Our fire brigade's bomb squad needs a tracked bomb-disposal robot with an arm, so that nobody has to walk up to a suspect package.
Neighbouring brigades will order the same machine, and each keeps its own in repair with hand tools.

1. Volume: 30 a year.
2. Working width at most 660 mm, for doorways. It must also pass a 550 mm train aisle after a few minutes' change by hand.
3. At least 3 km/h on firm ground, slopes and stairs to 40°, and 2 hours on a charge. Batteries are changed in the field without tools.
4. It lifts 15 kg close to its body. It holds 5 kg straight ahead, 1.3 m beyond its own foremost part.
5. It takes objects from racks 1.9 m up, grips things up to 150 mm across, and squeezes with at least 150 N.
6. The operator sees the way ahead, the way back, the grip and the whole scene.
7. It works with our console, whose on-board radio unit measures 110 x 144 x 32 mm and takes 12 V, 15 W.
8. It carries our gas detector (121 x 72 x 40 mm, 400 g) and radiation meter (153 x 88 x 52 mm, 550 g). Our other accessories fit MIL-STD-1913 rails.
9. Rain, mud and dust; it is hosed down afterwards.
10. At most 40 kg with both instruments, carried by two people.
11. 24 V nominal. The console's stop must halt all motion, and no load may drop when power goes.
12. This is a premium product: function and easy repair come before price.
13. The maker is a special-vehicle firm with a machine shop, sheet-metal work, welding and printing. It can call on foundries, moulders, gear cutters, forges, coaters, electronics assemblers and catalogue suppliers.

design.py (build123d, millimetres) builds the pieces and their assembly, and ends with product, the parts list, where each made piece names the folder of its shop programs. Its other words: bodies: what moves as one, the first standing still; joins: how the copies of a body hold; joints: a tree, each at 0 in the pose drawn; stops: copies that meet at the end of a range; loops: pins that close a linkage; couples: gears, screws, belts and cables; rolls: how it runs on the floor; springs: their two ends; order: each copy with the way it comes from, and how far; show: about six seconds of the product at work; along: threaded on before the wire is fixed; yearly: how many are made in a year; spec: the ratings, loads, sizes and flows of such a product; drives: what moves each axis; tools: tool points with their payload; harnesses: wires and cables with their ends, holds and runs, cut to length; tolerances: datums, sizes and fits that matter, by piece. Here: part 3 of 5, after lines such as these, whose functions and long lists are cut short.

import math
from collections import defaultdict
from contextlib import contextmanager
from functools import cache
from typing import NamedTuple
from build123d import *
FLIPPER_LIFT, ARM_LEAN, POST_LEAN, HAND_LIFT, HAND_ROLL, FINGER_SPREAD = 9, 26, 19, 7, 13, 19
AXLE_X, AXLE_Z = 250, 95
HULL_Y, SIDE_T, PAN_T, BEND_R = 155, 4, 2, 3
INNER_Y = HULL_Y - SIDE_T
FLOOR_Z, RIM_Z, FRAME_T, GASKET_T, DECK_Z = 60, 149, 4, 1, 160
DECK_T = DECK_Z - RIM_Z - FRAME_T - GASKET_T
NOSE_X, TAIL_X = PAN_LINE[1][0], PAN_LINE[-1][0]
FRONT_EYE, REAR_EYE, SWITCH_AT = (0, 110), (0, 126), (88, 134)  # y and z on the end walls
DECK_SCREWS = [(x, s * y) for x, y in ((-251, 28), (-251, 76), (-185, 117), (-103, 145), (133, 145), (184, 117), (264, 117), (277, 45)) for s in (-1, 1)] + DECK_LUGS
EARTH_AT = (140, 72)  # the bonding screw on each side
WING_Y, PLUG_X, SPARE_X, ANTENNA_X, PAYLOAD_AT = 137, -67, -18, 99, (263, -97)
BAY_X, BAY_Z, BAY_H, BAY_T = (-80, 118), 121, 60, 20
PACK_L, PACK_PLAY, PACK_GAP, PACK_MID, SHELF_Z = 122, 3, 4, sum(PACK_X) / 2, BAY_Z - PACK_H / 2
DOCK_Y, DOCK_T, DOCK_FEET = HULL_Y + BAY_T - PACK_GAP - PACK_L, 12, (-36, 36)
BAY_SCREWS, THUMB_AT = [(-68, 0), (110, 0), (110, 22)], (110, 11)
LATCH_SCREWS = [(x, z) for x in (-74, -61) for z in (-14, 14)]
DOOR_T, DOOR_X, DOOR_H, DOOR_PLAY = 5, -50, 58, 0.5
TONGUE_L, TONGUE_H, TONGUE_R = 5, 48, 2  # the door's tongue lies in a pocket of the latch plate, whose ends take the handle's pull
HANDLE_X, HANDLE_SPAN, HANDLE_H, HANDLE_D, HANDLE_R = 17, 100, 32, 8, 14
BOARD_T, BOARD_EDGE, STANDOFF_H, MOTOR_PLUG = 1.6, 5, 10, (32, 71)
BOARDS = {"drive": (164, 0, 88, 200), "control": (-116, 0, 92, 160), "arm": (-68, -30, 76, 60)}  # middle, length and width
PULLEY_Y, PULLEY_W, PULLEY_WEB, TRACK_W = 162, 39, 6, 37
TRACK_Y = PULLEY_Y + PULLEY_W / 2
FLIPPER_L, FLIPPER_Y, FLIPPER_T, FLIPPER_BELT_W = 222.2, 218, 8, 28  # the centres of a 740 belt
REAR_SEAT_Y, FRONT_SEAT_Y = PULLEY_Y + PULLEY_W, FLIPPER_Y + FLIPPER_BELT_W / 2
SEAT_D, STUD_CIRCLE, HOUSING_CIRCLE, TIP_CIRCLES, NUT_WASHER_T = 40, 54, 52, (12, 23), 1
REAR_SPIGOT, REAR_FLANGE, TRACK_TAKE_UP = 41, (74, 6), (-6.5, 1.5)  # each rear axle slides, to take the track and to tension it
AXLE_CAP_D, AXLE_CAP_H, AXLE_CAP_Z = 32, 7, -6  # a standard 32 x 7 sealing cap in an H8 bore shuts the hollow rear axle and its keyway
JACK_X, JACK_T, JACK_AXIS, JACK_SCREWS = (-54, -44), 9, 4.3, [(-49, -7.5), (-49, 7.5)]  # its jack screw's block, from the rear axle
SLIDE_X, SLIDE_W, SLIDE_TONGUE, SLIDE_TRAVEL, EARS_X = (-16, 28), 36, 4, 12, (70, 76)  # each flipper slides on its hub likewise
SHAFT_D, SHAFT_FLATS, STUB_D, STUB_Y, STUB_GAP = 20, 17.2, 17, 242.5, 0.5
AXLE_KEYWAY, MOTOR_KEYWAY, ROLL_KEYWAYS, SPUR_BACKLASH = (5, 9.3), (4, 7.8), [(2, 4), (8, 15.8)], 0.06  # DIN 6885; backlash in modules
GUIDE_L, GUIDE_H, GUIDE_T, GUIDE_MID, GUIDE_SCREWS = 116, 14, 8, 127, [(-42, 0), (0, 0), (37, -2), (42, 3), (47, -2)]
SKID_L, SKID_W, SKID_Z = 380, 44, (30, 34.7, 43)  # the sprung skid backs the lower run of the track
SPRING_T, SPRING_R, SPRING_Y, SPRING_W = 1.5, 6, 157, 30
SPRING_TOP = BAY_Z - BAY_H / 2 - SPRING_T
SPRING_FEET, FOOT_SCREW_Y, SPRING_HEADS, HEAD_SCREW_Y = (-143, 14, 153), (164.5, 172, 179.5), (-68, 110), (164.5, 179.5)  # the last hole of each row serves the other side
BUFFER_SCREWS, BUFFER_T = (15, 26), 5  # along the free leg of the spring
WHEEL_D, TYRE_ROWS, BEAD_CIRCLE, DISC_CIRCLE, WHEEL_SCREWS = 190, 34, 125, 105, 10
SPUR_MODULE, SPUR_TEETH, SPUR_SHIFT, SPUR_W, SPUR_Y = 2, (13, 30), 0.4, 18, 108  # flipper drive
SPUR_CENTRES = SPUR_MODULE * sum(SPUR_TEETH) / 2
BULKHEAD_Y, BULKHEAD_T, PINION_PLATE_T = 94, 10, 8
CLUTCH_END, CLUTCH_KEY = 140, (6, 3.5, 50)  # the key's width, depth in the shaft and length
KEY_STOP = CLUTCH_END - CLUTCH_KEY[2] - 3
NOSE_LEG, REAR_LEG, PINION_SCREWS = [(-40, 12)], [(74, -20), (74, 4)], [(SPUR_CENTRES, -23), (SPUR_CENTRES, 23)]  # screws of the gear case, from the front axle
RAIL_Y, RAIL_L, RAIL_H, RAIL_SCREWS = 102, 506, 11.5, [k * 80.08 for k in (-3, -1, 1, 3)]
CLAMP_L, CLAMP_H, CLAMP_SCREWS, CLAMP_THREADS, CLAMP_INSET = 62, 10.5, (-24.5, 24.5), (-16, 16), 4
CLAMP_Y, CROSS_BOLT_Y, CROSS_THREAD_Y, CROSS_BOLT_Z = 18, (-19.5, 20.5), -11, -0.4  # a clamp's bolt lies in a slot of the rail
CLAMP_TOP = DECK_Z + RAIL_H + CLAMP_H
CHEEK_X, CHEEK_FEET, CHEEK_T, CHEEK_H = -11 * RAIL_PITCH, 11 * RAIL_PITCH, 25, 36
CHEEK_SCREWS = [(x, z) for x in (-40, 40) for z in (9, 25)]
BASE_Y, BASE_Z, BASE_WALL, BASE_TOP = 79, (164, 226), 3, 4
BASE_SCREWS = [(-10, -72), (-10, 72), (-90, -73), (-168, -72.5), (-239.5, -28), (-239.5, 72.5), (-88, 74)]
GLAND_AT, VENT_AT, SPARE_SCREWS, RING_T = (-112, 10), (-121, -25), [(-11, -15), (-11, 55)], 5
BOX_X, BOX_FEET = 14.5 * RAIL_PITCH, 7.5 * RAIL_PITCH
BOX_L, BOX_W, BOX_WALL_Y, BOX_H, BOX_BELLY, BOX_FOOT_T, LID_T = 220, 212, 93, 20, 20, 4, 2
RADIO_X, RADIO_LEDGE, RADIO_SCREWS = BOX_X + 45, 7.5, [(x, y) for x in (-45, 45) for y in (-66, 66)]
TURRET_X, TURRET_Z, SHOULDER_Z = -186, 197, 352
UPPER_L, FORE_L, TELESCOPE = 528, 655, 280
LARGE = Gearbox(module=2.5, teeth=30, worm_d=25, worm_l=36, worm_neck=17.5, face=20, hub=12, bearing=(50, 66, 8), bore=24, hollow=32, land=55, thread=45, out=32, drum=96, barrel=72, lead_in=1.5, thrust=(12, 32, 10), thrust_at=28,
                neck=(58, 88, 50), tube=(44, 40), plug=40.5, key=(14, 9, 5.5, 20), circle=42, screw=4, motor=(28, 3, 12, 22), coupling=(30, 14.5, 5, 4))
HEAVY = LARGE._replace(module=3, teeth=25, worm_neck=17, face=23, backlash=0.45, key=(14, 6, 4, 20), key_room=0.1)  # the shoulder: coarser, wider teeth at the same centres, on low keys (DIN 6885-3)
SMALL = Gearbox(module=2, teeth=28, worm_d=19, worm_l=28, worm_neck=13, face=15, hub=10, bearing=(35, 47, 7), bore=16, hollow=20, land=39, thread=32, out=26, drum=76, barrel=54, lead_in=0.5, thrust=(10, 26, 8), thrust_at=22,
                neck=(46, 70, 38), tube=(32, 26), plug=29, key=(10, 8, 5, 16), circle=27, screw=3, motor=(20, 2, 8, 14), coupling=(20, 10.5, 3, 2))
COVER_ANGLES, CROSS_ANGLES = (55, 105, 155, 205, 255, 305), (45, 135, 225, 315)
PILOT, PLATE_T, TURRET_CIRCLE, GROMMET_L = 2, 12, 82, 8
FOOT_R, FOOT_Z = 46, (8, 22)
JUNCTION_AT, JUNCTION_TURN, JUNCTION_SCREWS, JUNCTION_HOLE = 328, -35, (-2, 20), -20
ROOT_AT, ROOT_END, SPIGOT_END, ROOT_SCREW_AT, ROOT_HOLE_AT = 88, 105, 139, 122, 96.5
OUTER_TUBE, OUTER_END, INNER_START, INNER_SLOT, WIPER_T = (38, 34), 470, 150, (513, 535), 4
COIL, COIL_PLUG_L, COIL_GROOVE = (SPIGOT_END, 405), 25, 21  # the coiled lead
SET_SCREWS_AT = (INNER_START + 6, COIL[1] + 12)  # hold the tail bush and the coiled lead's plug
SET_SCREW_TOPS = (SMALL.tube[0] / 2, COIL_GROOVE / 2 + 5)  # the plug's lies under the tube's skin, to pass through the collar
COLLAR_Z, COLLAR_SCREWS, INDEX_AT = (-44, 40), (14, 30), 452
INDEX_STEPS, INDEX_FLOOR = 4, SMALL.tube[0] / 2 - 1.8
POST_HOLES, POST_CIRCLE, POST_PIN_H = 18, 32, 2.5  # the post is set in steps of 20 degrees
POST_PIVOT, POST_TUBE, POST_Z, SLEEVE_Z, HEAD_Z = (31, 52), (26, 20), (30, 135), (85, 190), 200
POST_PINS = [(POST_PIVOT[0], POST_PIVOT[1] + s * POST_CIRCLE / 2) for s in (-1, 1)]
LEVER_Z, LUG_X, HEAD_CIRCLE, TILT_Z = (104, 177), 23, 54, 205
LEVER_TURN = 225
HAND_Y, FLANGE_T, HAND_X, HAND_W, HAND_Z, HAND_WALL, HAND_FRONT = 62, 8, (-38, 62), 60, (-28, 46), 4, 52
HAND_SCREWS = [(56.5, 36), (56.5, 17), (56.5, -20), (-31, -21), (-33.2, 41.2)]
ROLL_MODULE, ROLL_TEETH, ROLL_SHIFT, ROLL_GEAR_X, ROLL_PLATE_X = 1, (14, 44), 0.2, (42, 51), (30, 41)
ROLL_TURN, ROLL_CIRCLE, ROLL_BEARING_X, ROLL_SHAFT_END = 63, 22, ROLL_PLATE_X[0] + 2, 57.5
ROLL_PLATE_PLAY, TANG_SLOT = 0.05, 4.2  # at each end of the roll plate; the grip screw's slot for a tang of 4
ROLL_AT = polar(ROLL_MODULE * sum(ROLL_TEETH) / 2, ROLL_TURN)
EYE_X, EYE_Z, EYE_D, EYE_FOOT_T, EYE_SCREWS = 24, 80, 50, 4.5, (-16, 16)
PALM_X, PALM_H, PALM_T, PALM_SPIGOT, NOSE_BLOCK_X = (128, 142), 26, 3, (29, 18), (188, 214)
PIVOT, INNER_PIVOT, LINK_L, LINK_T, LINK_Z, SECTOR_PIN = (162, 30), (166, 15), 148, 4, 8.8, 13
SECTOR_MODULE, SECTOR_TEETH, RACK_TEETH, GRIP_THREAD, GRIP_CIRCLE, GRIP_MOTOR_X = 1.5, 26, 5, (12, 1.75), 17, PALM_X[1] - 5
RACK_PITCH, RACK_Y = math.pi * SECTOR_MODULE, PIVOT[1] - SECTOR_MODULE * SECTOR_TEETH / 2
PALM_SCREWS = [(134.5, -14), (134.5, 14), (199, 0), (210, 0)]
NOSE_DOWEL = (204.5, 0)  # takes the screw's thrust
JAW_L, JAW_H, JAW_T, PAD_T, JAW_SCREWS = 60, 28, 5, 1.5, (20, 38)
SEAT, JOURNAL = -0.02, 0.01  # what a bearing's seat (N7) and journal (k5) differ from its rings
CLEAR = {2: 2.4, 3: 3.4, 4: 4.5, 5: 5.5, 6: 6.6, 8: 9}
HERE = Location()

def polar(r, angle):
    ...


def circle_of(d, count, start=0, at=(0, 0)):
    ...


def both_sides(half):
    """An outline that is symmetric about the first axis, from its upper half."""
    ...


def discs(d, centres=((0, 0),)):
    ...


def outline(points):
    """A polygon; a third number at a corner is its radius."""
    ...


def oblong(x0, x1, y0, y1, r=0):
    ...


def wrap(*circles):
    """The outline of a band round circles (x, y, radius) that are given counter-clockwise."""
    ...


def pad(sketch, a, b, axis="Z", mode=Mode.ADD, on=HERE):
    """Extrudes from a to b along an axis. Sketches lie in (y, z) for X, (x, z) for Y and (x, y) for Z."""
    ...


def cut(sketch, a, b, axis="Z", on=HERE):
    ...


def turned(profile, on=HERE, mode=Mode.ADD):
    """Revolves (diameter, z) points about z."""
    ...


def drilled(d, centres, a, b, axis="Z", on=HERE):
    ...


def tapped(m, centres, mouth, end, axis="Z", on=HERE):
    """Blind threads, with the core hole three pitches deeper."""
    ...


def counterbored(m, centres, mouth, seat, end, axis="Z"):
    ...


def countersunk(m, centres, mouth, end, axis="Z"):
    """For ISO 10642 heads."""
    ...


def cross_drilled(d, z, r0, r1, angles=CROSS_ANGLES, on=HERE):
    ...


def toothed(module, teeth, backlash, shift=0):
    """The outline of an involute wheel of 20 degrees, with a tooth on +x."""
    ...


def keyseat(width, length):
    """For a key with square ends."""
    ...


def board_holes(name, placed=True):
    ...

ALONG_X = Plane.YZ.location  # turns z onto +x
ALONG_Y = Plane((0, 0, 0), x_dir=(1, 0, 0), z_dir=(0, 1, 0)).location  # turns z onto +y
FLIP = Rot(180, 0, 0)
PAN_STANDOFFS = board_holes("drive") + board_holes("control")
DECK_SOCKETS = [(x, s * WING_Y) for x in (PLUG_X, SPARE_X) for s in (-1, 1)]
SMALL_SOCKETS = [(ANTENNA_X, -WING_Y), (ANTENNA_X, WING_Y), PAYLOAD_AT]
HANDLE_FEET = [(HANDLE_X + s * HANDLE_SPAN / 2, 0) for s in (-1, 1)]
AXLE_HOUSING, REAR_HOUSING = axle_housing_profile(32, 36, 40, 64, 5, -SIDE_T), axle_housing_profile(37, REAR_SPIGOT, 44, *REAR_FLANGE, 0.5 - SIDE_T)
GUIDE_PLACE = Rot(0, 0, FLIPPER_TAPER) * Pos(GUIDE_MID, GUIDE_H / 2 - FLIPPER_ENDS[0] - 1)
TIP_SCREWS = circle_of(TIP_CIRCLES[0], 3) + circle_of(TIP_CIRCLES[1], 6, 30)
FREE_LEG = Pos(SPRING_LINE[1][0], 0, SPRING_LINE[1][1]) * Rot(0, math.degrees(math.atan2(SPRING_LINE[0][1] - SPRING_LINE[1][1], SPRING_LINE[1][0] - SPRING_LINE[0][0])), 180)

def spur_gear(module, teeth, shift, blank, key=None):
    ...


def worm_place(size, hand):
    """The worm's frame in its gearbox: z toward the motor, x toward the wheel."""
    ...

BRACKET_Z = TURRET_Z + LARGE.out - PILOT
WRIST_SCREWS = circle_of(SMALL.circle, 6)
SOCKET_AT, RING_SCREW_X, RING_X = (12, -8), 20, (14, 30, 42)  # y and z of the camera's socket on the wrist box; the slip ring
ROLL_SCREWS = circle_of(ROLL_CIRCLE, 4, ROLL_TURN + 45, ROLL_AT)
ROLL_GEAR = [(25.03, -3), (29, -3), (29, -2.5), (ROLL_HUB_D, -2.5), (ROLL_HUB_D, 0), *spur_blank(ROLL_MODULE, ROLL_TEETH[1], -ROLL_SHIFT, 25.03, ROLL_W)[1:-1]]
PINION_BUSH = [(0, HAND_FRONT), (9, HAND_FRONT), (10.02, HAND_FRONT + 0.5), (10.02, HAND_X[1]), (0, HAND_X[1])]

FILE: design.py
@cache
def make_roll_gear():
    return spur_gear(ROLL_MODULE, ROLL_TEETH[1], -ROLL_SHIFT, ROLL_GEAR, ROLL_KEYWAYS[1])


@cache
def make_pinion_bush():  # carries the shaft beyond the pinion
    with BuildPart() as bush:
        turned(PINION_BUSH)
        drilled(6.05, [(0, 0)], HAND_FRONT, ROLL_SHAFT_END + 1)
    return bush.part


GRIP_SCREW_X, GRIP_SCREW_ANGLES, ROLL_KEY_X = PALM_X[0] - 8, (0, 90, 180, 270), ROLL_GEAR_X[0] + 3
GRIPPER_TUBE = [(12.5, ROLL_BEARING_X - 4), (24, ROLL_BEARING_X - 4), (25, ROLL_BEARING_X - 3.5), (25, ROLL_BEARING_X - 1.3), (23.9, ROLL_BEARING_X - 1.3), (23.9, ROLL_BEARING_X), (25, ROLL_BEARING_X),
                (25, ROLL_GEAR_X[1]), (29, ROLL_GEAR_X[1]), (30, ROLL_GEAR_X[1] + 0.5), (30, HAND_X[1]), (33, HAND_X[1]), (33, PALM_X[0]), (PALM_SPIGOT[0] + 1, PALM_X[0]), (PALM_SPIGOT[0], PALM_X[0] - 0.5),
                (PALM_SPIGOT[0], PALM_X[0] - PALM_SPIGOT[1] - 1), (26, PALM_X[0] - PALM_SPIGOT[1] - 1), (26, ROLL_GEAR_X[1] + 5), (12.5, ROLL_GEAR_X[1] + 1)]


@cache
def make_gripper_tube():
    with BuildPart() as tube:
        turned(GRIPPER_TUBE)
        cut(Pos(0, ROLL_KEY_X) * keyseat(8, 8), 8.5, 15, "X")
        cross_drilled(CLEAR[3], GRIP_SCREW_X, 0, 20, GRIP_SCREW_ANGLES)
    return tube.part


@cache
def make_ring_post():
    floor = HAND_Z[0] + HAND_WALL
    with BuildPart() as post:
        pad(wrap((0, 0, 9), (-9, floor, 0), (9, floor, 0)) - discs(12.2), -4, 4)
        tapped(3, [(0, 0)], floor, floor + 8, "Y")
    return post.part


@cache
def make_angle_socket():
    with BuildPart() as socket:
        pad(oblong(-26, 0, -11, 11, 4), -9, 7)
        pad(discs(12), 0, 6, "X")
        turned([(0, 7), (20, 7), (20, 12), (17, 12), (17, 21), (0, 21)], Pos(-14, 0))
    return socket.part


@cache
def make_camera_clamp():
    foot = HAND_Z[1] - EYE_Z
    with BuildPart() as clamp:
        pad(wrap((0, 0, EYE_D / 2 + 4), (-8, foot, 0), (8, foot, 0)), -9, 9, "X")
        pad(oblong(-21, 21, -8, 8), foot, foot + EYE_FOOT_T)
        drilled(EYE_D + 0.1, [(0, 0)], -9, 9, "X")
        drilled(CLEAR[3], [(x, 0) for x in EYE_SCREWS], foot, foot + EYE_FOOT_T)
        drilled(4, [(0, 0)], -EYE_D, 0, "Y")
    return clamp.part


@cache
def make_gripper_camera():
    with BuildPart() as camera:
        turned([(0, -62), (9, -62), (14, -58), (14, -44), (44, -44), (EYE_D, -41), (EYE_D, -33), (48, -33), (48, -31), (EYE_D, -31), (EYE_D, 12), (44, 14), (44, 28), (36, 28), (36, 25), (0, 25)], ALONG_X)
    return camera.part


@cache
def make_palm_block():
    (x0, x1), half, d, back = PALM_X, PALM_H / 2, PALM_SPIGOT[0] - 0.05, PALM_X[0] - PALM_SPIGOT[1]
    with BuildPart() as block:
        pad(oblong(x0, x1, -18, 18), -half, half)
        turned([(0, back), (d - 1, back), (d, back + 0.5), (d, x0), (0, x0)], ALONG_X)
        drilled(22.3, [(0, 0)], back, GRIP_MOTOR_X, "X")
        drilled(12.05, [(0, 0)], GRIP_MOTOR_X, x1, "X")
        counterbored(2, circle_of(GRIP_CIRCLE, 4, 45), x1, GRIP_MOTOR_X + 2.5, GRIP_MOTOR_X, "X")
        cross_drilled(3, GRIP_SCREW_X, 0, 15, GRIP_SCREW_ANGLES, ALONG_X)
        drilled(3, PALM_SCREWS[:2], -half, half)
    return block.part


THRUST_X, COLLAR_X = NOSE_BLOCK_X[0] - 5, (PALM_X[1] + 1, PALM_X[1] + 3.5)
GRIP_SCREW = [(0, GRIP_MOTOR_X + 2.5), (11, GRIP_MOTOR_X + 2.5), (11, COLLAR_X[0]), (16, COLLAR_X[0]), (16, COLLAR_X[1]), (9.6, COLLAR_X[1]), (9.6, COLLAR_X[1] + 3.2), (GRIP_THREAD[0], COLLAR_X[1] + 3.2),
              (GRIP_THREAD[0], THRUST_X - 0.6), (GRIP_THREAD[0] - 1.2, THRUST_X), (7.96, THRUST_X), (7.96, THRUST_X + 9.6), (7.2, THRUST_X + 10), (0, THRUST_X + 10)]


@cache
def make_grip_screw():
    with BuildPart() as screw:
        turned(GRIP_SCREW)
        cut(oblong(-3.9, 3.9, -TANG_SLOT / 2, TANG_SLOT / 2, 1.6), GRIP_MOTOR_X, GRIP_MOTOR_X + 8.2)  # for the flats of the motor's shaft
    return screw.part


def rack_blank():
    x, y, half = RACK_TEETH * RACK_PITCH / 2, RACK_Y + SECTOR_MODULE, LINK_Z - 0.2
    with BuildPart() as nut:
        pad(oblong(-x, x, -y, y), -half, half)
        drilled(GRIP_THREAD[0], [(0, 0)], -x, x, "X")
    return nut.part


@cache
def make_rack_nut():
    half = lambda y: RACK_PITCH / 4 + SPUR_BACKLASH * SECTOR_MODULE / 2 + (y - RACK_Y) * math.tan(math.radians(20))
    gap = outline(both_sides([(y, half(y)) for y in (RACK_Y - 1.25 * SECTOR_MODULE, RACK_Y + 1.25 * SECTOR_MODULE)]))
    with BuildPart() as nut:
        add(rack_blank())
        cut(Sketch() + [Pos((k - RACK_TEETH / 2) * RACK_PITCH, 0) * Rot(0, 0, turn) * gap for k in range(RACK_TEETH + 1) for turn in (-90, 90)], -LINK_Z, LINK_Z)
    return nut.part


@cache
def make_nose_block():
    with BuildPart() as block:
        pad(oblong(*NOSE_BLOCK_X, -9, 9, 2), -PALM_H / 2, PALM_H / 2)
        drilled(10 + SEAT, [(0, 0)], NOSE_BLOCK_X[0], NOSE_BLOCK_X[0] + 7, "X")
        drilled(4, [NOSE_DOWEL], -PALM_H / 2, PALM_H / 2)
        drilled(3, PALM_SCREWS[2:], -PALM_H / 2, PALM_H / 2)
    return block.part


@cache
def make_palm_plate():
    with BuildPart() as plate:
        pad(outline(both_sides([(PALM_X[0] + 0.5, 19, 3), (143, 20, 10), (154, 38, 8), (171, 38, 8), (178, 18, 14), (NOSE_BLOCK_X[1] + 2, 15, 6)])), 0, PALM_T)
        drilled(CLEAR[3], PALM_SCREWS, 0, PALM_T)
        drilled(4, [NOSE_DOWEL], 0, PALM_T)
        drilled(5, [(x, s * y) for x, y in (PIVOT, INNER_PIVOT) for s in (-1, 1)], 0, PALM_T)
    return plate.part


def sector_blank(over=0):
    plan = outline([polar(26, -150), polar(36, -106), polar(26, -62), (*polar(17.5, -62), 3.5), (17.8, -4, 4), (17.8, 6, 5), (-7, 6, 6), (*polar(10, -150), 4)])
    with BuildPart() as part:
        pad(plan & discs(SECTOR_MODULE * (SECTOR_TEETH + 2) + over), -LINK_Z, LINK_Z)
        drilled(5.05, [(0, 0)], -LINK_Z, LINK_Z)
        drilled(4, [(SECTOR_PIN, 0)], -LINK_Z, LINK_Z)
    return part.part


@cache
def make_finger_sector():  # x runs along the finger
    teeth = Rot(0, 0, -90 - FINGER_SPREAD) * toothed(SECTOR_MODULE, SECTOR_TEETH, SPUR_BACKLASH * SECTOR_MODULE)
    blank = sector_blank(1)
    with BuildPart() as part:
        add(blank)
        pad(teeth, -LINK_Z, LINK_Z, mode=Mode.INTERSECT)
    return part.part

@cache
def make_outer_link():
    with BuildPart() as link:
        pad(wrap((0, 0, 6.5), (LINK_L, 0, 5.5)), 0, LINK_T)
        drilled(5.05, [(0, 0)], 0, LINK_T)
        drilled(4, [(SECTOR_PIN, 0)], 0, LINK_T)
        drilled(5, [(LINK_L, 0)], 0, LINK_T)
    return link.part


@cache
def make_inner_link():
    with BuildPart() as link:
        pad(wrap((0, 0, 5), (LINK_L, 0, 5)), 0, LINK_T)
        drilled(4, [(LINK_L / 2, 0)], 0, LINK_T)
        drilled(5.05, [(0, 0)], 0, LINK_T)
        drilled(5, [(LINK_L, 0)], 0, LINK_T)
    return link.part


KNUCKLE = (INNER_PIVOT[0] - PIVOT[0], INNER_PIVOT[1] - PIVOT[1])
JAW_BACK = PAD_T + JAW_T - PIVOT[1]


@cache
def make_jaw_carrier():
    half = LINK_Z - 0.2
    with BuildPart() as carrier:
        pad(outline([(-3, JAW_BACK, 2), (46, JAW_BACK), (46, JAW_BACK + 7, 2), (2, 8, 6), (-8, 3, 6)]), -half, half)
        drilled(5.05, [(0, 0), KNUCKLE], -half, half)
        tapped(4, [(x, 0) for x in JAW_SCREWS], JAW_BACK, JAW_BACK + 6.5, "Y")
    return carrier.part


@cache
def make_jaw_plate():
    with BuildPart() as plate:
        pad(oblong(1, 1 + JAW_L, -JAW_H / 2, JAW_H / 2, 3), 0, JAW_T)
        countersunk(4, [(x, 0) for x in JAW_SCREWS], JAW_T, 0)
    return plate.part


@cache
def make_jaw_pad():
    with BuildPart() as part:
        pad(oblong(2, JAW_L, 1 - JAW_H / 2, JAW_H / 2 - 1, 2), 0, PAD_T)
        drilled(9, [(x, 0) for x in JAW_SCREWS], 0, PAD_T)
    return part.part


# ================================================================ where each copy goes, in the order of assembly
# Screws, shaft nuts and worm caps are set with a compound that locks and seals, and gearbox covers, necks and the turret's flange with sealant; neither is listed as a join
# Dowels are m6 in reamed H7 holes and bearings N7 or k5, all set with retaining compound; they are listed as "press"
# Worm sets, spur pairs, the grip screw and its rack are packed with a synthetic EP gear grease that suits bronze
PLACES, BODIES, JOINS, BENCH = defaultdict(list), defaultdict(list), [], [[]]
UP, DOWN, NEAR, FAR, AHEAD, ASTERN = (0, 0, 1), (0, 0, -1), (0, -1, 0), (0, 1, 0), (-1, 0, 0), (1, 0, 0)
SIDES, SIDE_PLATES = {"left": -1, "right": 1}, {-1: "Drive side", 1: "Hull side"}


def spot(frame, *point):
    return [round(v, 3) for v in (frame * Pos(*point or (0, 0, 0))).position]


def heading(frame, way=UP):
    return [round(v, 5) for v in (frame * Pos(way)).position - frame.position]


def facing(at, way):
    return Plane(at, z_dir=way).location


def step(names, way, travel=None, **words):
    """A screw comes in by a little more than its length."""
    if travel is None:
        travel = int(names[0].split("x")[-1].split("-")[0]) + 4 if " screw M" in names[0] else 100
    BENCH[-1].append({"put": names, **({"from": list(way), "travel": travel} if way and BENCH[-1] else {}), **words})


def copy_of(piece, body, place):
    PLACES[piece].append(place)
    BODIES[body].append(name := f"{piece}-{len(PLACES[piece])}")
    return name


def put(piece, body, places, way=None, join=None, **words):
    """One step. The copies come from their own +z unless a way or a path is given."""
    places = places if isinstance(places, list) else [places]
    names = [copy_of(piece, body, place) for place in places]
    step(names, None if {"path", "in_place"} & set(words) else way or heading(places[0]), **words)
    JOINS.extend([name, *join] for name in names if join)
    return names[0]


def unit(parts, way, **words):
    """The fixed and the moving part of one bought unit."""
    names = [copy_of(*part) for part in parts]
    step(names, way, **words)
    return names


def bearing(size, place, inner, outer, way, shaft=None, seat=None):
    names = unit([(f"Bearing {size} inner", inner, place), (f"Bearing {size} outer", outer, place)], way)
    JOINS.extend([name, other, "press"] for name, other in zip(names, (shaft, seat)) if other)
    return names


def screws(piece, body, frame, centres, z=0, under=False, **words):
    return put(piece, body, [frame * Pos(x, y, z) * (FLIP if under else HERE) for x, y in centres], **words)


def cross_screws(piece, body, frame, z, r, angles=CROSS_ANGLES):
    for angle in angles:
        put(piece, body, frame * Rot(0, 0, angle) * Pos(r, 0, z) * ALONG_X)


@contextmanager
def aside(name, way=None, **words):
    BENCH.append([])
    yield
    steps = BENCH.pop()
    BENCH[-1].append({"group": name, "steps": steps})
    step([f"@{name}"], way, **words)


def outward(s, x, y, z):
    """A frame on one side of the hull, with z pointing away from it."""
    return Plane((x, s * y, z), x_dir=ASTERN, z_dir=(0, s, 0)).location


FLIPPER = Plane((-AXLE_X, 0, AXLE_Z), x_dir=AHEAD, z_dir=FAR).location * Rot(0, 0, FLIPPER_LIFT)
TURRET = Pos(TURRET_X, 0, TURRET_Z) * Rot(0, 0, 90)
SHOULDER = Pos(TURRET_X, 0, SHOULDER_Z) * Plane.XZ.location * Rot(0, 0, -ARM_LEAN)
ELBOW = SHOULDER * Pos(0, UPPER_L)
UPPER_TUBE = worm_place(LARGE, 1)
FOREARM = ELBOW * Rot(0, 0, ARM_LEAN + 90)
FORE_TUBE = FOREARM * ALONG_Y
INDEX = FORE_TUBE * Pos(INDEX_FLOOR, 0, INDEX_AT) * ALONG_X
WRIST = FOREARM * Pos(-SMALL.centres, FORE_L)
HAND = Pos(spot(WRIST, 0, 0, HAND_Y)) * Rot(0, HAND_LIFT, 180)
GRIPPER = HAND * Rot(-HAND_ROLL, 0, 0)
RACK = GRIPPER * Pos(PIVOT[0] + RACK_PITCH / 2, 0)
POST = Pos(spot(FOREARM, *POST_PIVOT, LARGE.out - PILOT + PLATE_T + 10)) * Rot(0, -POST_LEAN, 0)
KNOB = POST * Pos(0, -10) * Plane.XZ.location
HEAD = POST * Pos(0, 0, HEAD_Z)
JUNCTION = SHOULDER * UPPER_TUBE * Pos(0, 0, JUNCTION_AT) * Rot(0, 0, 90 + JUNCTION_TURN)
BOX = Pos(BOX_X, 0, CLAMP_TOP)
RADIO = Pos(RADIO_X, 0, CLAMP_TOP - BOX_BELLY + RADIO_LEDGE)


def fit_hull():
    pan = put("Hull pan", "hull", HERE)
    sides = [put(SIDE_PLATES[s], "hull", Pos(0, s * (HULL_Y - SIDE_T / 2) + SIDE_T / 2) * Plane.XZ.location, (0, s, 0), (pan, "weld")) for s in (-1, 1)]  # TIG
    shelf = put("Battery shelf", "hull", HERE, join=(pan, "weld"))
    top = put("Hull top", "hull", Pos(0, 0, RIM_Z), join=(pan, "weld"))
    JOINS.extend([one, side, "weld"] for one in (top, shelf) for side in sides)
    put("Standoff", "hull", [Pos(x, y, FLOOR_Z) for x, y in PAN_STANDOFFS], DOWN, (pan, "press"))
    for side, s in SIDES.items():
        plate, by_hatch = f"{SIDE_PLATES[s]}-1", [[0, -s * 60, 0], [0, 0, 100]]
        put("Bay frame", "hull", Pos(0, s * (HULL_Y + (BAY_T - GASKET_T) / 2), BAY_Z) * Plane.XZ.location, (0, s, 0), (plate, "glue"))  # screwed down on flange sealant
        put("Cap screw M4x12", "hull", [facing((x, s * INNER_Y, BAY_Z + z), (0, -s, 0)) for x, z in BAY_SCREWS])
        put("Jack block", "hull", outward(s, AXLE_X, HULL_Y, AXLE_Z))
        screws("Cap screw M4x12", "hull", outward(s, AXLE_X, INNER_Y, AXLE_Z), JACK_SCREWS, under=True, path=by_hatch)
        earth = outward(s, EARTH_AT[0], HULL_Y, EARTH_AT[1])
        put("Button screw M5x12", "hull", earth)
        put("Nut M5", "hull", earth * Pos(0, 0, -SIDE_T) * FLIP, path=by_hatch)
    for piece, x, at in (("Driving camera", NOSE_X, FRONT_EYE), ("Driving camera", TAIL_X, REAR_EYE), ("Main switch", TAIL_X, SWITCH_AT)):
        wall = Plane((x, *at), x_dir=FAR, z_dir=(x, 0, 0)).location
        put(piece, "hull", wall)
        put("Nut M12", "hull", wall * Pos(0, 0, -PAN_T) * FLIP)


def fit_axle_housing(at, piece, size, seal, end, body, join=None, axle=None):
    """An axle is pressed into the outer bearing while a tube backs its inner ring; the inner bearing follows, pressed by both rings."""
    housing = put(piece, "hull", at, join=join)
    outer, _ = bearing(size, at * Pos(0, 0, 11), body, "hull", heading(at), seat=housing)
    put(seal, "hull", at * Pos(0, 0, 18.2), join=(housing, "press"))
    shaft = axle and put(*axle, join=(outer, "press"))
    inner, _ = bearing(size, at * Pos(0, 0, end), body, "hull", heading(at, DOWN), shaft=shaft, seat=housing)
    return [inner, outer]


def fit_rear_drive(side, s):
    body, wall = f"{side} drive", outward(s, AXLE_X, INNER_Y, AXLE_Z)
    with aside(f"{side} rear axle", (0, s, 0)):
        axle = ("Rear axle", body, outward(s, AXLE_X, REAR_SEAT_Y, AXLE_Z))
        fit_axle_housing(wall * Pos(0, 0, SIDE_T), "Rear housing", 6805, "Rear seal", REAR_HOUSING[0][1], body, axle=axle)  # bedded on a sealant that doesn't set
    unit([("Travel motor", "hull", wall), ("Travel motor shaft", body, wall)], None, path=[[0, -s * 27, 0], [-25, 0, 20], [-41, 0, 0], [0, -s * 45, 0], [0, 0, 100]])
    for x, y in circle_of(HOUSING_CIRCLE, 4, 45):  # laid in behind the axle's flange, and driven through it
        screws("Cap screw M4x16", "hull", wall, [(x, y)], SIDE_T + REAR_FLANGE[1], path=[[0, s * 20, 0], heading(wall, (x, y, 0))])
    put("Hex screw M4x40", "hull", wall * Pos(-REAR_FLANGE[0] / 2 - 40, 0, SIDE_T + JACK_AXIS) * ALONG_X * FLIP, travel=20)
    put("Thick washer", body, wall * Pos(0, 0, 25))
    put("Cap screw M5x12", body, wall * Pos(0, 0, 27), travel=60)
    put("Axle cap", body, axle[2] * Pos(0, 0, AXLE_CAP_Z), join=(f"Rear axle-{len(PLACES['Rear axle'])}", "press"))


def fit_flipper_drive():
    plate = Plane((-AXLE_X, -BULKHEAD_Y, AXLE_Z), x_dir=ASTERN, z_dir=NEAR).location
    motor, clutch = plate * Pos(SPUR_CENTRES, 0), FLIPPER * FLIP * Pos(0, 0, SPUR_Y)
    rings, legs = [], INNER_Y - BULKHEAD_Y
    for side, s in SIDES.items():
        with aside(f"{side} front bearings", (0, s, 0)):
            rings += fit_axle_housing(outward(s, -AXLE_X, HULL_Y, AXLE_Z), "Axle housing", 6804, "Shaft seal", -SIDE_T, "flippers", (f"{SIDE_PLATES[s]}-1", "glue"))  # screwed down on flange sealant
        wall = outward(s, -AXLE_X, INNER_Y, AXLE_Z)
        if s > 0:
            _, rotor = unit([("Flipper sensor", "hull", wall * FLIP), ("Flipper sensor rotor", "flippers", wall * FLIP * Pos(0, 0, 2))], None, path=[[0, -45, 0], [0, 0, 8], [45, 0, 0], [0, 0, 100]])
        screws("Cap screw M4x16", "hull", wall, circle_of(HOUSING_CIRCLE, 4, 45), SIDE_T + 5)
        if s < 0:
            screws("Nut M4", "hull", wall, circle_of(HOUSING_CIRCLE, 4, 45), under=True, path=[[0, 50, 0], [45, 0, 0], [0, 0, 100]])
    with aside("flipper gearing", path=[[0, 46, 0], [20, 0, 10], [92, 0, 0], [0, 0, 100]]):
        bulkhead = put("Bulkhead", "hull", plate)
        carrier, _ = bearing(6806, plate * Pos(0, 0, 2), "flippers", "hull", NEAR, seat=bulkhead)
        _, output = unit([("Flipper motor", "hull", motor), ("Flipper motor shaft", "flipper pinion", motor)], FAR)
        screws("Sunk screw M5x20", "hull", motor, circle_of(40, 4, 45), BULKHEAD_T)
        pinion = put("Flipper pinion", "flipper pinion", motor * Pos(0, 0, SPUR_Y - BULKHEAD_Y), join=(output, "glue"))  # keyed, and set with retaining compound
        with aside("slip clutch", NEAR):
            put("Clutch hub", "flippers", clutch * Rot(0, 0, -90), join=(carrier, "press"))
            put("Flipper gear", "flippers", plate * Pos(0, 0, SPUR_Y - BULKHEAD_Y))
            put("Clutch nut", "flippers", clutch * Pos(0, 0, SPUR_W))
        with aside("pinion bearing", NEAR):
            support = put("Pinion plate", "hull", plate * Pos(0, 0, legs - PINION_PLATE_T))
            bearing(6804, motor * Pos(0, 0, legs - PINION_PLATE_T), "flipper pinion", "hull", FAR, shaft=pinion, seat=support)
    for piece, centres in (("Sunk screw M5x12", NOSE_LEG + PINION_SCREWS), ("Sunk screw M5x20", REAR_LEG)):  # the axle housings float to suit, and are tightened with the shaft in
        screws(piece, "hull", plate, centres, legs + SIDE_T)
    JOINS.extend([one, "Drive side-1", "glue"] for one in (bulkhead, support))  # screwed down on flange sealant
    shaft = put("Flipper shaft", "flippers", FLIPPER * FLIP)
    JOINS.extend([one, shaft, "glue"] for one in (rotor, *rings))  # a sliding fit; retaining compound goes on the shaft before its last push
    (_, depth, length), seat = CLUTCH_KEY, FLIPPER * FLIP * Rot(0, 0, -90)
    floor, lift = seat * Pos(SHAFT_D / 2 - depth, 0), [heading(seat, (25, 0, 0)), [30, 0, 10], [0, 0, 100]]
    put("Key 6x6", "flippers", floor * Pos(0, 0, CLUTCH_END - length / 2), path=[[0, length + 3, 0], *lift])
    put("Cap screw M3x6", "flippers", floor * Pos(0, 0, KEY_STOP) * ALONG_X, path=lift)


def fit_track(side, s):
    out, front, rear = (0, s, 0), outward(s, -AXLE_X, 0, AXLE_Z), outward(s, AXLE_X, 0, AXLE_Z)
    spring = Pos(0, s * (SPRING_Y + SPRING_W / 2))
    with aside(f"{side} spring", DOWN):
        put("Skid spring", "hull", spring)
        put("Spring buffer", "hull", spring * FREE_LEG, heading(FREE_LEG, DOWN))
        screws("Tapping screw", "hull", spring * FREE_LEG, [(x, 0) for x in BUFFER_SCREWS], SPRING_T, travel=13)
    screws("Button screw M4x10", "hull", HERE, [(x, s * HEAD_SCREW_Y[0]) for x in SPRING_HEADS], SPRING_TOP, under=True)
    put("Skid", "hull", Pos(0, s * TRACK_Y), DOWN)
    screws("Skid screw", "hull", HERE, [(x, s * y) for x in SPRING_FEET for y in FOOT_SCREW_Y[:2]], SKID_Z[2] + SPRING_T, travel=13)  # their tips stay clear of the track as the sole wears
    put("Track pulley", f"{side} drive", rear * Pos(0, 0, PULLEY_Y))
    screws("Cap screw M5x12", f"{side} drive", rear, circle_of(STUD_CIRCLE, 6), REAR_SEAT_Y)
    put("Seal sleeve", "flippers", front * Pos(0, 0, HULL_Y + 18), join=("Flipper shaft-1", "glue"))  # retaining compound seals its bore
    with aside(f"{side} front pulley", out):
        hub = put("Inner hub", f"{side} idler", front * Pos(0, 0, REAR_SEAT_Y))
        bearing(6804, front * Pos(0, 0, REAR_SEAT_Y - 19), "flippers", f"{side} idler", (0, -s, 0), seat=hub)
        put("Inner spacer", "flippers", front * Pos(0, 0, REAR_SEAT_Y))
        bearing(6804, front * Pos(0, 0, REAR_SEAT_Y + 5), "flippers", f"{side} idler", out, seat=hub)
        put("Track pulley", f"{side} idler", front * Pos(0, 0, PULLEY_Y), (0, -s, 0))
        screws("Cap screw M5x16", f"{side} idler", front, circle_of(STUD_CIRCLE, 6), REAR_SEAT_Y - PULLEY_WEB, under=True)
    put("Track", "hull", outward(s, -AXLE_X, TRACK_Y, AXLE_Z), in_place="wound")  # endless: it is pushed on with the rear axle slid forward, then jacked to 320 N in each run


def fit_flipper(side, s):
    out, front, plate = (0, s, 0), outward(s, -AXLE_X, 0, AXLE_Z), FLIPPER * Pos(0, 0, s * FLIPPER_Y)
    tip, wheel, guide = plate * Pos(FLIPPER_L, 0) * FLIP, f"{side} front wheel", plate * GUIDE_PLACE
    put("Shim 20", "flippers", front * Pos(0, 0, FLIPPER_Y - FLIPPER_T / 2 - 1))  # picked from 0.8 to 1.2 to take up the stack's tolerances
    with aside(f"{side} flipper", out):
        frame = put("Flipper plate", "flippers", plate)
        slide = put("Flipper hub", "flippers", plate, path=[heading(plate, (EARS_X[0] - SLIDE_X[1] - 1, 0, 0)), heading(plate, (0, 0, 30))])
        with aside(f"{side} flipper jack", out, aside={slide: heading(plate, (-SLIDE_TRAVEL - 0.5, 0, 0))}):
            put("Hex screw M5x60", "flippers", plate * Pos(EARS_X[1], 0) * ALONG_X)
            put("Nut M5", "flippers", plate * Pos(EARS_X[0], 0) * ALONG_X * FLIP)
        bearing(6806, tip * Pos(0, 0, -3.5), f"{side} tip", "flippers", out, seat=frame)
        for turn, z in ((HERE, -FLIPPER_T / 2 - GUIDE_T), (FLIP, FLIPPER_T / 2)):
            put("Belt guide", "flippers", guide * Pos(0, 0, z), heading(tip * turn))
            put("Tip pulley", f"{side} tip", tip * turn)
        for body, at, centres, half in (("flippers", guide, GUIDE_SCREWS, FLIPPER_T / 2 + GUIDE_T), (f"{side} tip", tip * FLIP, TIP_SCREWS, 13)):
            screws("Cap screw M3x30", body, at, centres, -half, under=True)
            screws("Nut M3", body, at, centres, half)
    put("Shim 17", "flippers", front * Pos(0, 0, FLIPPER_Y + FLIPPER_T / 2))
    with aside(f"{side} wheel hub", out):
        hub = put("Outer hub", wheel, front * Pos(0, 0, FRONT_SEAT_Y))
        bearing(6903, front * Pos(0, 0, FRONT_SEAT_Y - 9), "flippers", wheel, (0, -s, 0), seat=hub)
        put("Outer spacer", "flippers", front * Pos(0, 0, FRONT_SEAT_Y))
        bearing(6903, front * Pos(0, 0, FRONT_SEAT_Y + 4), "flippers", wheel, out, seat=hub)
        screws("Cap screw M5x8", wheel, front, circle_of(STUD_CIRCLE, 3), FRONT_SEAT_Y)
    put("End washer", "flippers", front * Pos(0, 0, STUB_Y + STUB_GAP))
    put("Button screw M6x12", "flippers", front * Pos(0, 0, STUB_Y + STUB_GAP + 2))
    put("Flipper belt", "flippers", plate, in_place="wound")  # endless: it is pushed on with the plate slid in, then jacked to 200 N in each run


def fit_wheel(name, body, seat):
    with aside(name, heading(seat)):
        put("Rim", body, seat)
        put("Wheel disc", body, seat, heading(seat, DOWN))
        screws("Button screw M3x8", body, seat, circle_of(DISC_CIRCLE, WHEEL_SCREWS), 9)
        put("Tyre", body, seat)
        put("Bead ring", body, seat * Pos(0, 0, 59))
        screws("Button screw M3x8", body, seat, circle_of(BEAD_CIRCLE, WHEEL_SCREWS), 61)
    put("Nut washer", body, seat * Pos(0, 0, 5))  # takes up the play of the drive studs, so that the nut isn't worked loose
    put("Star nut", body, seat * Pos(0, 0, 5 + NUT_WASHER_T))


def dock_place(s):
    return Pos(PACK_MID, s * DOCK_Y, SHELF_Z) * Rot(0, 0, 90 - 90 * s)


def fit_electrics():
    for name in ("drive", "control"):
        put(f"{name.title()} board", "hull", Pos(*BOARDS[name][:2], FLOOR_Z + STANDOFF_H))
        screws("Button screw M3x8", "hull", HERE, board_holes(name), FLOOR_Z + STANDOFF_H + BOARD_T)
    for side, s in SIDES.items():
        out, door, shelf = (0, s, 0), outward(s, 0, HULL_Y + BAY_T, BAY_Z), dock_place(s)
        put("Battery dock", "hull", shelf)
        screws("Tapping screw", "hull", shelf, [(x, -DOCK_T / 2) for x in DOCK_FEET], 3, travel=13)
        screws("Door insert", "hull", door, [THUMB_AT])
        put("Latch plate", "hull", door)
        screws("Button screw M4x16", "hull", door, LATCH_SCREWS, DOOR_T)
        put("Battery", "hull", shelf, out, travel=PACK_L + 60)
        with aside(f"{side} battery door", turn={"at": spot(door, DOOR_X - DOOR_PLAY, 0, DOOR_T / 2), "axis": [0, 0, s], "angle": 2.5}, path=[[TONGUE_L + 1, 0, 0], [0, s * 80, 0]]):
            lid = put("Battery door", "hull", door)
            screws("Thick washer", "hull", door, HANDLE_FEET, DOOR_T)
            put("Handle", "hull", door * Pos(HANDLE_X, 0, DOOR_T + 2))
            screws("Sunk screw M5x16", "hull", door, HANDLE_FEET, under=True)
            put("Bay gasket", "hull", door, (0, -s, 0), (lid, "glue"))
            screws("Pack cushion", "hull", door, [(PACK_MID, 0)], under=True, join=(lid, "glue"))
        screws("Thumb screw", "hull", door, [THUMB_AT], DOOR_T, travel=25)


def fit_deck():
    put("Deck gasket", "hull", Pos(0, 0, RIM_Z + FRAME_T), join=("Hull top-1", "glue"))
    with aside("deck", UP):
        put("Deck", "hull", Pos(0, 0, DECK_Z - DECK_T))
        screws("Rail", "hull", HERE, [(0, -RAIL_Y), (0, RAIL_Y)], DECK_Z)
        screws("Cap screw M4x10", "hull", HERE, [(x, s * RAIL_Y) for x in RAIL_SCREWS for s in (-1, 1)], DECK_Z + 4)
        screws("Deck socket", "hull", HERE, DECK_SOCKETS, DECK_Z)
        screws("Antenna socket", "hull", HERE, SMALL_SOCKETS[:2], DECK_Z)
        screws("Payload socket", "hull", HERE, [PAYLOAD_AT], DECK_Z)
    screws("Sunk screw M4x12", "hull", HERE, DECK_SCREWS, DECK_Z)


def clamp_places(middle, reach):
    return [Pos(middle + i * reach, s * RAIL_Y, DECK_Z + RAIL_H) * Rot(0, 0, 90 - 90 * s) for i in (-1, 1) for s in (-1, 1)]


def shut_clamps(places):
    for at in places:
        put("Clamp jaw", "hull", at, path=[heading(at, (0, 6, 0)), [0, 0, 80]])
        put("Cap screw M5x40", "hull", at * Pos(0, CROSS_BOLT_Y[1], CROSS_BOLT_Z) * ALONG_Y)


def coupling_place(size, at, hand, clock):
    return at * worm_place(size, hand) * Rot(0, 0, -hand * clock * size.teeth) * Pos(0, 0, size.coupling_at)


def fit_gearbox(name, size, at, hand, case, output, clock=0):
    """Housing, output shaft and worm. clock turns the shaft and its wheel to suit the next link."""
    title, large, along, rotor = name.title(), size is not SMALL, at * worm_place(size, hand), f"{name} worm"
    rings, thrust, seal, coupling = ("RA5008", 7201, "O ring 52", "Coupling") if large else (6807, 7000, "O ring 36", "Small coupling")
    worm, wheel = ("Worm", "Worm wheel") if size is LARGE else (f"{title} worm", f"{title} wheel")
    front, back, nose, turn = heading(at), heading(at, DOWN), heading(along, DOWN), at * Rot(0, 0, clock)
    housing = put(f"{title} housing", case, at)
    inner, _ = bearing(thrust, along * Pos(0, 0, size.thrust_at), rotor, case, nose, seat=housing)
    with aside(f"{name} spindle", back):
        shaft = put("Joint shaft" if name == "turret" else f"{title} shaft", output, turn)
        put(seal, output, turn * Pos(0, 0, size.back + 2.4), front)
        bearing(rings, turn * Pos(0, 0, size.hub), output, case, back, shaft=shaft, seat=housing)
        for side in (turn, turn * Rot(0, 0, 180)):
            put("Key {}x{}".format(*size.key), output, side * Pos(size.bearing[0] / 2 - size.key[2], 0), heading(side, ASTERN))
        put(wheel, output, turn, back, (shaft, "glue"))  # keyed, and set with retaining compound
        _, outer = bearing(rings, turn * Pos(0, 0, -size.back), output, case, back, shaft=shaft)
    put("Joint cover" if large else "Wrist cover", case, at, back, (outer, "press"))
    screws("Button screw M3x10", case, at, [polar(size.drum / 2 - 3.5, a) for a in COVER_ANGLES], -size.top, under=True)
    with aside(f"{name} nut", back):
        put({"elbow": "Hand wheel", "wrist": "Wrist nut"}.get(name, "Shaft nut"), output, turn)
        put(seal, output, turn * Pos(0, 0, -size.back - 2.4), front)
    screws("Dowel 5x12" if large else "Dowel 4x16", output, turn, size.dowels, size.out - 6.5, join=(shaft, "press"))
    if name != "turret":
        put("Grommet" if large else "Wrist grommet", output, turn * Pos(0, 0, -size.back - GROMMET_L / 2), back, (shaft, "press"))
    middle, (_, hub, gap, key) = coupling_place(size, at, hand, clock), size.coupling
    screw = put(worm, rotor, middle * Pos(0, 0, -size.coupling_at), nose, (inner, "press"), lead=math.pi * size.module, at=spot(along))
    bearing(thrust, along * Pos(0, 0, -size.worm_seat), rotor, case, nose, shaft=screw, seat=housing)
    put(f"{coupling} hub", rotor, middle, join=(screw, "glue"))  # keyed, and set with retaining compound
    put(f"Key {key}x{key}", rotor, middle * Pos(size.motor[2] / 2 - 0.6 * key, 0, -(gap + hub + 0.5) / 2))
    put(f"{coupling} disc", rotor, middle)
    put("Worm cap" if large else "Wrist cap", case, along * Pos(0, 0, -size.worm_seat) * FLIP)


def fit_motor(name, kind, size, at, hand, case, clock=0):
    """The gearmotor on its mount, pushed into the end of its tube."""
    along, large, circle = at * worm_place(size, hand), size is not SMALL, size.motor[0]
    face, middle = along * Pos(0, 0, size.motor_at), coupling_place(size, at, hand, clock) * Rot(0, 0, 90)
    with aside(f"{name} motor", heading(along, DOWN), travel=200):
        put("Motor mount" if large else "Wrist mount", case, along)
        _, output = unit([(kind, case, face * FLIP * Rot(0, 0, 45)), (f"{kind} shaft", f"{name} worm", middle * Pos(0, 0, size.motor_at - size.coupling_at) * FLIP)], heading(along))
        screws("Cap screw M3x12" if large else "Cap screw M2x10", case, face, circle_of(circle, 4), -6, under=True, travel=40)
        put("Coupling hub" if large else "Small coupling hub", f"{name} worm", middle * FLIP, join=(output, "glue"))  # keyed, and set with retaining compound


def pin_neck(size, at, hand, body, pinched=True):
    if pinched:
        screws("Cap screw M5x20" if size is LARGE else "Cap screw M4x16", body, at * ALONG_X, [(hand * y, z) for y, z in size.pinch], size.centres + size.lug[0])
    cross_screws("Button screw M5x12" if size is LARGE else "Button screw M4x12", body, at * worm_place(size, hand), size.cross_at, size.neck[2] / 2 - 0.2)


def fit_arm_base():
    clamps = clamp_places(CHEEK_X, CHEEK_FEET)
    with aside("arm base", AHEAD, travel=300):
        put("Arm base", "hull", HERE)
        for s in (-1, 1):
            cheek = Plane((CHEEK_X, s * BASE_Y, CLAMP_TOP), x_dir=(-s, 0, 0), z_dir=(0, s, 0)).location
            put("Base cheek", "hull", cheek)
            screws("Button screw M5x10", "hull", cheek, CHEEK_SCREWS, -BASE_WALL, under=True)
        put("Gland", "hull", Pos(*GLAND_AT, BASE_Z[1]))
        put("Vent plug", "hull", Pos(*VENT_AT, BASE_Z[1]))
        with aside("turret gearbox", DOWN):
            fit_gearbox("turret", LARGE, TURRET, -1, "hull", "turret")
            with aside("turret drive", ASTERN):
                put("Motor sleeve", "hull", TURRET * worm_place(LARGE, -1))
                fit_motor("turret", "Turret motor", LARGE, TURRET, -1, "hull")
            pin_neck(LARGE, TURRET, -1, "hull", pinched=False)
        put("Turret flange", "hull", Pos(TURRET_X, 0, BASE_Z[1]))
        screws("Sunk screw M4x16", "hull", TURRET, circle_of(TURRET_CIRCLE, 6, 30), BASE_Z[1] + RING_T - TURRET_Z)
        screws("Button screw M3x5", "hull", HERE, SPARE_SCREWS, BASE_Z[1])
        sole = BASE_Z[0] - BASE_WALL
        with aside("base floor", DOWN):
            floor = put("Base floor", "hull", Pos(0, 0, sole))
            put("Base gasket", "hull", Pos(0, 0, BASE_Z[0]), join=(floor, "glue"))
            put("Standoff", "hull", [Pos(x, y, sole) for x, y in board_holes("arm")], DOWN, (floor, "press"))
            put("Arm board", "hull", Pos(*BOARDS["arm"][:2], sole + STANDOFF_H))
            screws("Button screw M3x8", "hull", HERE, board_holes("arm"), sole + STANDOFF_H + BOARD_T)
            _, rotor = unit([("Turret slip ring", "hull", Pos(TURRET_X, 0, BASE_Z[0])), ("Turret slip ring rotor", "turret", Pos(TURRET_X, 0, BASE_Z[0] + 50))], UP)
            JOINS.append([rotor, "Joint shaft-1", "glue"])  # silicone, which drives the rotor and seals the bore
            screws("Sunk screw M3x8", "hull", HERE, [(TURRET_X, 0)], sole, under=True)
        screws("Sunk screw M3x8", "hull", HERE, BASE_SCREWS, sole, under=True)
        put("Rail clamp", "hull", clamps, DOWN)
        put("Cap screw M4x12", "hull", [at * Pos(x, -CLAMP_INSET, 4.5) * FLIP for at in clamps for x in CLAMP_SCREWS])
    shut_clamps(clamps)
    put("Shoulder bracket", "turret", Pos(TURRET_X, 0, BRACKET_Z))
    screws("Cap screw M4x30", "turret", Pos(TURRET_X, 0, BRACKET_Z), circle_of(LARGE.circle, 8, 22.5), FOOT_Z[1])


def fit_upper_arm():
    tube, elbow_clock = SHOULDER * UPPER_TUBE, ARM_LEAN + 90
    with aside("upper arm", FAR):
        put("Upper arm tube", "upper arm", tube)
        fit_motor("shoulder", "Shoulder motor", HEAVY, SHOULDER, 1, "upper arm", ARM_LEAN)
        fit_motor("elbow", "Arm motor", LARGE, ELBOW, -1, "upper arm", elbow_clock)
        put("Junction box", "upper arm", JUNCTION, heading(JUNCTION, ASTERN))
        put("Cap screw M3x20", "upper arm", [JUNCTION * Pos(39, 0, z) * ALONG_X for z in JUNCTION_SCREWS])
        with aside("shoulder gearbox", heading(tube, DOWN)):
            fit_gearbox("shoulder", HEAVY, SHOULDER, 1, "upper arm", "turret", ARM_LEAN)
        pin_neck(LARGE, SHOULDER, 1, "upper arm")
        with aside("elbow gearbox", heading(tube)):
            fit_gearbox("elbow", LARGE, ELBOW, -1, "upper arm", "forearm", elbow_clock)
        pin_neck(LARGE, ELBOW, -1, "upper arm")
    screws("Cap screw M4x16", "turret", SHOULDER * Rot(0, 0, ARM_LEAN), circle_of(LARGE.circle, 8, 22.5), LARGE.out + 7)


def fit_forearm():
    with aside("forearm", NEAR):
        tube = put("Inner tube", "telescope", FORE_TUBE)
        put("Tube grommet", "telescope", FORE_TUBE, FAR, (tube, "press"))
        unit([(piece, body, FORE_TUBE * Pos(0, 0, z)) for piece, body, z in (("Coil plug", "telescope", COIL[1]), ("Coiled lead", "forearm", COIL[0]), ("Coil socket", "forearm", ROOT_AT))], AHEAD, travel=540)
        fit_motor("wrist", "Wrist motor", SMALL, WRIST, -1, "telescope", -HAND_LIFT)
        collar = put("Telescope collar", "forearm", FORE_TUBE * Pos(0, 0, OUTER_END), ASTERN, travel=440)
        put("Wiper", "forearm", FORE_TUBE * Pos(0, 0, OUTER_END - WIPER_T), ASTERN, travel=400)
        put("Tail bush", "telescope", FORE_TUBE * Pos(0, 0, INNER_START), ASTERN)
        for z, top in zip(SET_SCREWS_AT, SET_SCREW_TOPS):
            cross_screws("Set screw M4x5", "telescope", FORE_TUBE, z, top, [90])
        put("Outer tube", "forearm", FORE_TUBE, ASTERN, (collar, "glue"), travel=400)  # epoxy
        put("Forearm root", "forearm", FOREARM, ASTERN)
        cross_screws("Button screw M4x10", "forearm", FORE_TUBE, ROOT_SCREW_AT, OUTER_TUBE[0] / 2)
        put("Guide screw", "forearm", FORE_TUBE * Pos(-INDEX_FLOOR - 0.2, 0, INDEX_AT) * ALONG_X * FLIP)
        put("Index knob", "index knob", INDEX)
        put("Cap screw M4x20", "forearm", [FORE_TUBE * Pos(-25, -10, OUTER_END + z) * Plane.XZ.location for z in COLLAR_SCREWS])
        with aside("wrist gearbox", AHEAD):
            fit_gearbox("wrist", SMALL, WRIST, -1, "telescope", "hand", -HAND_LIFT)
        pin_neck(SMALL, WRIST, -1, "telescope")
    screws("Cap screw M4x16", "forearm", FOREARM, circle_of(LARGE.circle, 6, 30), LARGE.out + 7)


def finger_frames(s):
    """The outer link, the inner link and the jaw of one finger."""
    half = GRIPPER * (HERE if s < 0 else FLIP)
    swing = Rot(0, 0, FINGER_SPREAD)
    return half * Pos(*PIVOT) * swing, half * Pos(*INNER_PIVOT) * swing, half * Pos(*PIVOT) * Pos(*polar(LINK_L, FINGER_SPREAD))

def fit_finger(side, s):
    outer, inner, jaw = finger_frames(s)
    finger, stay, tip, up = f"{side} finger", f"{side} stay", f"{side} jaw", heading(outer)
    face = jaw * Pos(0, JAW_BACK) * Plane.XZ.location
    put("Jaw carrier", tip, jaw)
    plate = put("Jaw plate", tip, face)
    screws("Sunk screw M4x10", tip, face, [(x, 0) for x in JAW_SCREWS], JAW_T)
    put("Jaw pad", tip, face * Pos(0, 0, JAW_T), join=(plate, "glue"))
    links = {}
    for piece, body, at in (("Outer link", finger, outer), ("Inner link", stay, inner)):
        links[piece] = [put(piece, body, at * turn * Pos(0, 0, LINK_Z)) for turn in (HERE, FLIP)]
        pin = put("Dowel 5x26", body, at * Pos(LINK_L, 0, -13), up)
        JOINS.extend([pin, link, "press"] for link in links[piece])
    pin = put("Dowel 4x24", stay, inner * Pos(LINK_L / 2, 0, -12), up)
    JOINS.extend([pin, link, "press"] for link in links["Inner link"])
    teeth = put("Finger sector", finger, outer, heading(outer, AHEAD))
    pin = put("Dowel 4x24", finger, outer * Pos(SECTOR_PIN, 0, -12), up)
    JOINS.extend([pin, other, "press"] for other in (teeth, *links["Outer link"]))


def fit_gripper():
    ahead, back, axis = heading(GRIPPER, ASTERN), heading(GRIPPER, AHEAD), GRIPPER * ALONG_X
    block = put("Palm block", "gripper", GRIPPER)
    face = axis * Pos(0, 0, GRIP_MOTOR_X)
    unit([("Grip motor", "gripper", face), ("Grip motor shaft", "grip screw", face)], back)
    screws("Cap screw M2x6", "gripper", face, circle_of(GRIP_CIRCLE, 4, 45), 2.5)
    put("Thrust washer", "gripper", axis * Pos(0, 0, PALM_X[1]), join=(block, "glue"))
    put("Grip screw", "grip screw", axis)
    put("Rack nut", "rack", RACK, ahead)
    unit([(f"Thrust bearing {half}", body, axis * Pos(0, 0, THRUST_X)) for half, body in (("seat", "gripper"), ("race", "grip screw"))], ahead)
    with aside("nose", ahead):
        nose = put("Nose block", "gripper", GRIPPER)
        put("Sintered bush", "gripper", axis * Pos(0, 0, NOSE_BLOCK_X[0]), back, (nose, "press"))
    for side, s in SIDES.items():
        with aside(f"{side} finger", heading(GRIPPER, (0, -s, 0))):
            fit_finger(side, s)
    plates = []
    for turn in (HERE, FLIP):
        top = GRIPPER * turn * Pos(0, 0, PALM_H / 2)
        plates.append(put("Palm plate", "gripper", top))
        screws("Button screw M3x10", "gripper", top, PALM_SCREWS, PALM_T)
        put("Dowel 5x8", "gripper", [top * Pos(INNER_PIVOT[0], s * INNER_PIVOT[1], -LINK_T) for s in (-1, 1)], join=(plates[-1], "press"))
    for s in (-1, 1):
        pin = put("Dowel 5x32", "gripper", GRIPPER * Pos(PIVOT[0], s * PIVOT[1], -16))
        JOINS.extend([pin, plate, "press"] for plate in plates)
    put("Dowel 4x32", "gripper", GRIPPER * Pos(*NOSE_DOWEL, -16), join=(nose, "press"))


CAMERA_SOCKET = HAND * Pos(HAND_X[0], *SOCKET_AT)


def fit_hand():
    axis, ahead, back = HAND * ALONG_X, heading(HAND, ASTERN), heading(HAND, AHEAD)
    side, plate = HAND * Plane.XZ.location, axis * Pos(0, 0, ROLL_PLATE_X[0])
    put("Wrist flange", "hand", WRIST * Rot(0, 0, -HAND_LIFT) * Pos(0, 0, SMALL.out - PILOT))
    box = put("Wrist box", "hand", HAND, NEAR)
    screws("Cap screw M3x20", "hand", side, WRIST_SCREWS, HAND_W / 2 - HAND_WALL, under=True)
    post = put("Ring post", "hand", axis * Pos(0, 0, RING_SCREW_X), NEAR)
    screws("Sunk screw M3x10", "hand", HAND, [(RING_SCREW_X, 0)], HAND_Z[0], under=True)
    with aside("roll drive", NEAR):
        wall = put("Roll plate", "hand", plate)
        rear, _ = bearing(6805, axis * Pos(0, 0, ROLL_BEARING_X), "gripper", "hand", back, seat=wall)
        motor = plate * Pos(*ROLL_AT) * Rot(0, 0, ROLL_TURN)
        spin = motor * Rot(0, 0, 180 + (180 + (ROLL_TURN + HAND_ROLL) * ROLL_TEETH[1]) / ROLL_TEETH[0])
        _, output = unit([("Roll motor", "hand", motor), ("Roll motor shaft", "roll pinion", spin)], back)
        screws("Cap screw M3x12", "hand", plate, ROLL_SCREWS, 6)
        put("Roll pinion", "roll pinion", spin * Pos(0, 0, ROLL_GEAR_X[0] - ROLL_PLATE_X[0]), join=(output, "glue"))  # keyed, and set with retaining compound
        put("Roll gear", "gripper", GRIPPER * ALONG_X * Pos(0, 0, ROLL_GEAR_X[0]))
    put("Pinion bush", "hand", axis * Pos(*ROLL_AT), join=(box, "press"))
    for z, under in zip(HAND_Z, (True, False)):
        screws("Sunk screw M3x10", "hand", HAND, [(sum(ROLL_PLATE_X) / 2, s * 18) for s in (-1, 1)], z, under)
    with aside("gripper", ahead):
        spindle = GRIPPER * ALONG_X
        tube = put("Gripper tube", "gripper", spindle, join=(rear, "press"))
        bearing(6806, axis * Pos(0, 0, HAND_X[1] - 7), "gripper", "hand", back, shaft=tube, seat=box)
        put("Key 8x7", "gripper", spindle * Pos(8.5, 0, ROLL_KEY_X), heading(spindle, ASTERN))
        with aside("palm", ahead):
            fit_gripper()
        cross_screws("Button screw M3x5", "gripper", spindle, GRIP_SCREW_X, 16.5, GRIP_SCREW_ANGLES)
        stator, rotor = unit([("Roll slip ring", "hand", axis * Pos(0, 0, RING_X[0])), ("Roll slip ring rotor", "gripper", axis * Pos(0, 0, RING_X[1]))], back)
        JOINS.extend([[rotor, tube, "glue"], [stator, post, "glue"]])  # silicone
    put("Circlip 25", "gripper", axis * Pos(0, 0, ROLL_BEARING_X) * FLIP, join=(tube, "snap"), path=[heading(HAND, (-20, 0, 0)), heading(HAND, (0, 60, 0))])
    put("Angle socket", "hand", CAMERA_SOCKET, back)
    put("Plug", "hand", CAMERA_SOCKET * Pos(-14, 0, 12))
    lid = side * Pos(0, 0, -HAND_W / 2)
    put("Wrist gasket", "hand", lid, NEAR, (box, "glue"))
    put("Wrist lid", "hand", lid, NEAR)
    screws("Button screw M3x10", "hand", lid, HAND_SCREWS, -4, under=True)
    eye = HAND * Pos(EYE_X, 0, EYE_Z)
    put("Camera clamp", "hand", eye)
    screws("Button screw M3x8", "hand", HAND, [(EYE_X + x, 0) for x in EYE_SCREWS], HAND_Z[1] + EYE_FOOT_T)
    put("Gripper camera", "hand", eye, ahead)
    put("Set screw M4x5", "hand", eye * Pos(0, -EYE_D / 2 - 5) * Plane.XZ.location)


def fit_camera_post():
    screws("Dowel 4x10", "forearm", FOREARM, POST_PINS, LARGE.out - PILOT + PLATE_T + POST_PIN_H - 10, join=("Forearm root-1", "press"))
    with aside("post", NEAR):
        foot = put("Post foot", "post", POST)
        put("Post tube", "post", POST, join=(foot, "glue"))
        cross_screws("Button screw M4x12", "post", POST, 42, POST_TUBE[0] / 2, [-90])
    with aside("post knob", NEAR):
        knob = put("Post knob", "post knob", KNOB)
        put("Cap screw M8x35", "post knob", KNOB * Pos(0, 0, 5), join=(knob, "press"))
    put("Post sleeve", "post", POST, join=("Post tube-1", "clamp"))
    put("Long clamp lever", "post", POST * Pos(LUG_X, -18, LEVER_Z[0]) * Plane.XZ.location * Rot(0, 0, -90 - POST_LEAN))
    with aside("camera head", heading(POST)):  # it comes out of its sleeve for transport
        put("Camera stem", "post", HEAD)
        unit([("Pan base", "post", HEAD), ("Pan yoke", "camera yoke", HEAD), ("Zoom camera", "camera", HEAD * Pos(0, 0, TILT_Z))], heading(POST))
        screws("Cap screw M4x12", "post", HEAD, circle_of(HEAD_CIRCLE, 4, 45), -5, under=True)
    put("Short clamp lever", "post", POST * Rot(0, 0, LEVER_TURN) * Pos(23, 0, LEVER_Z[1]) * ALONG_X * Rot(0, 0, 160))
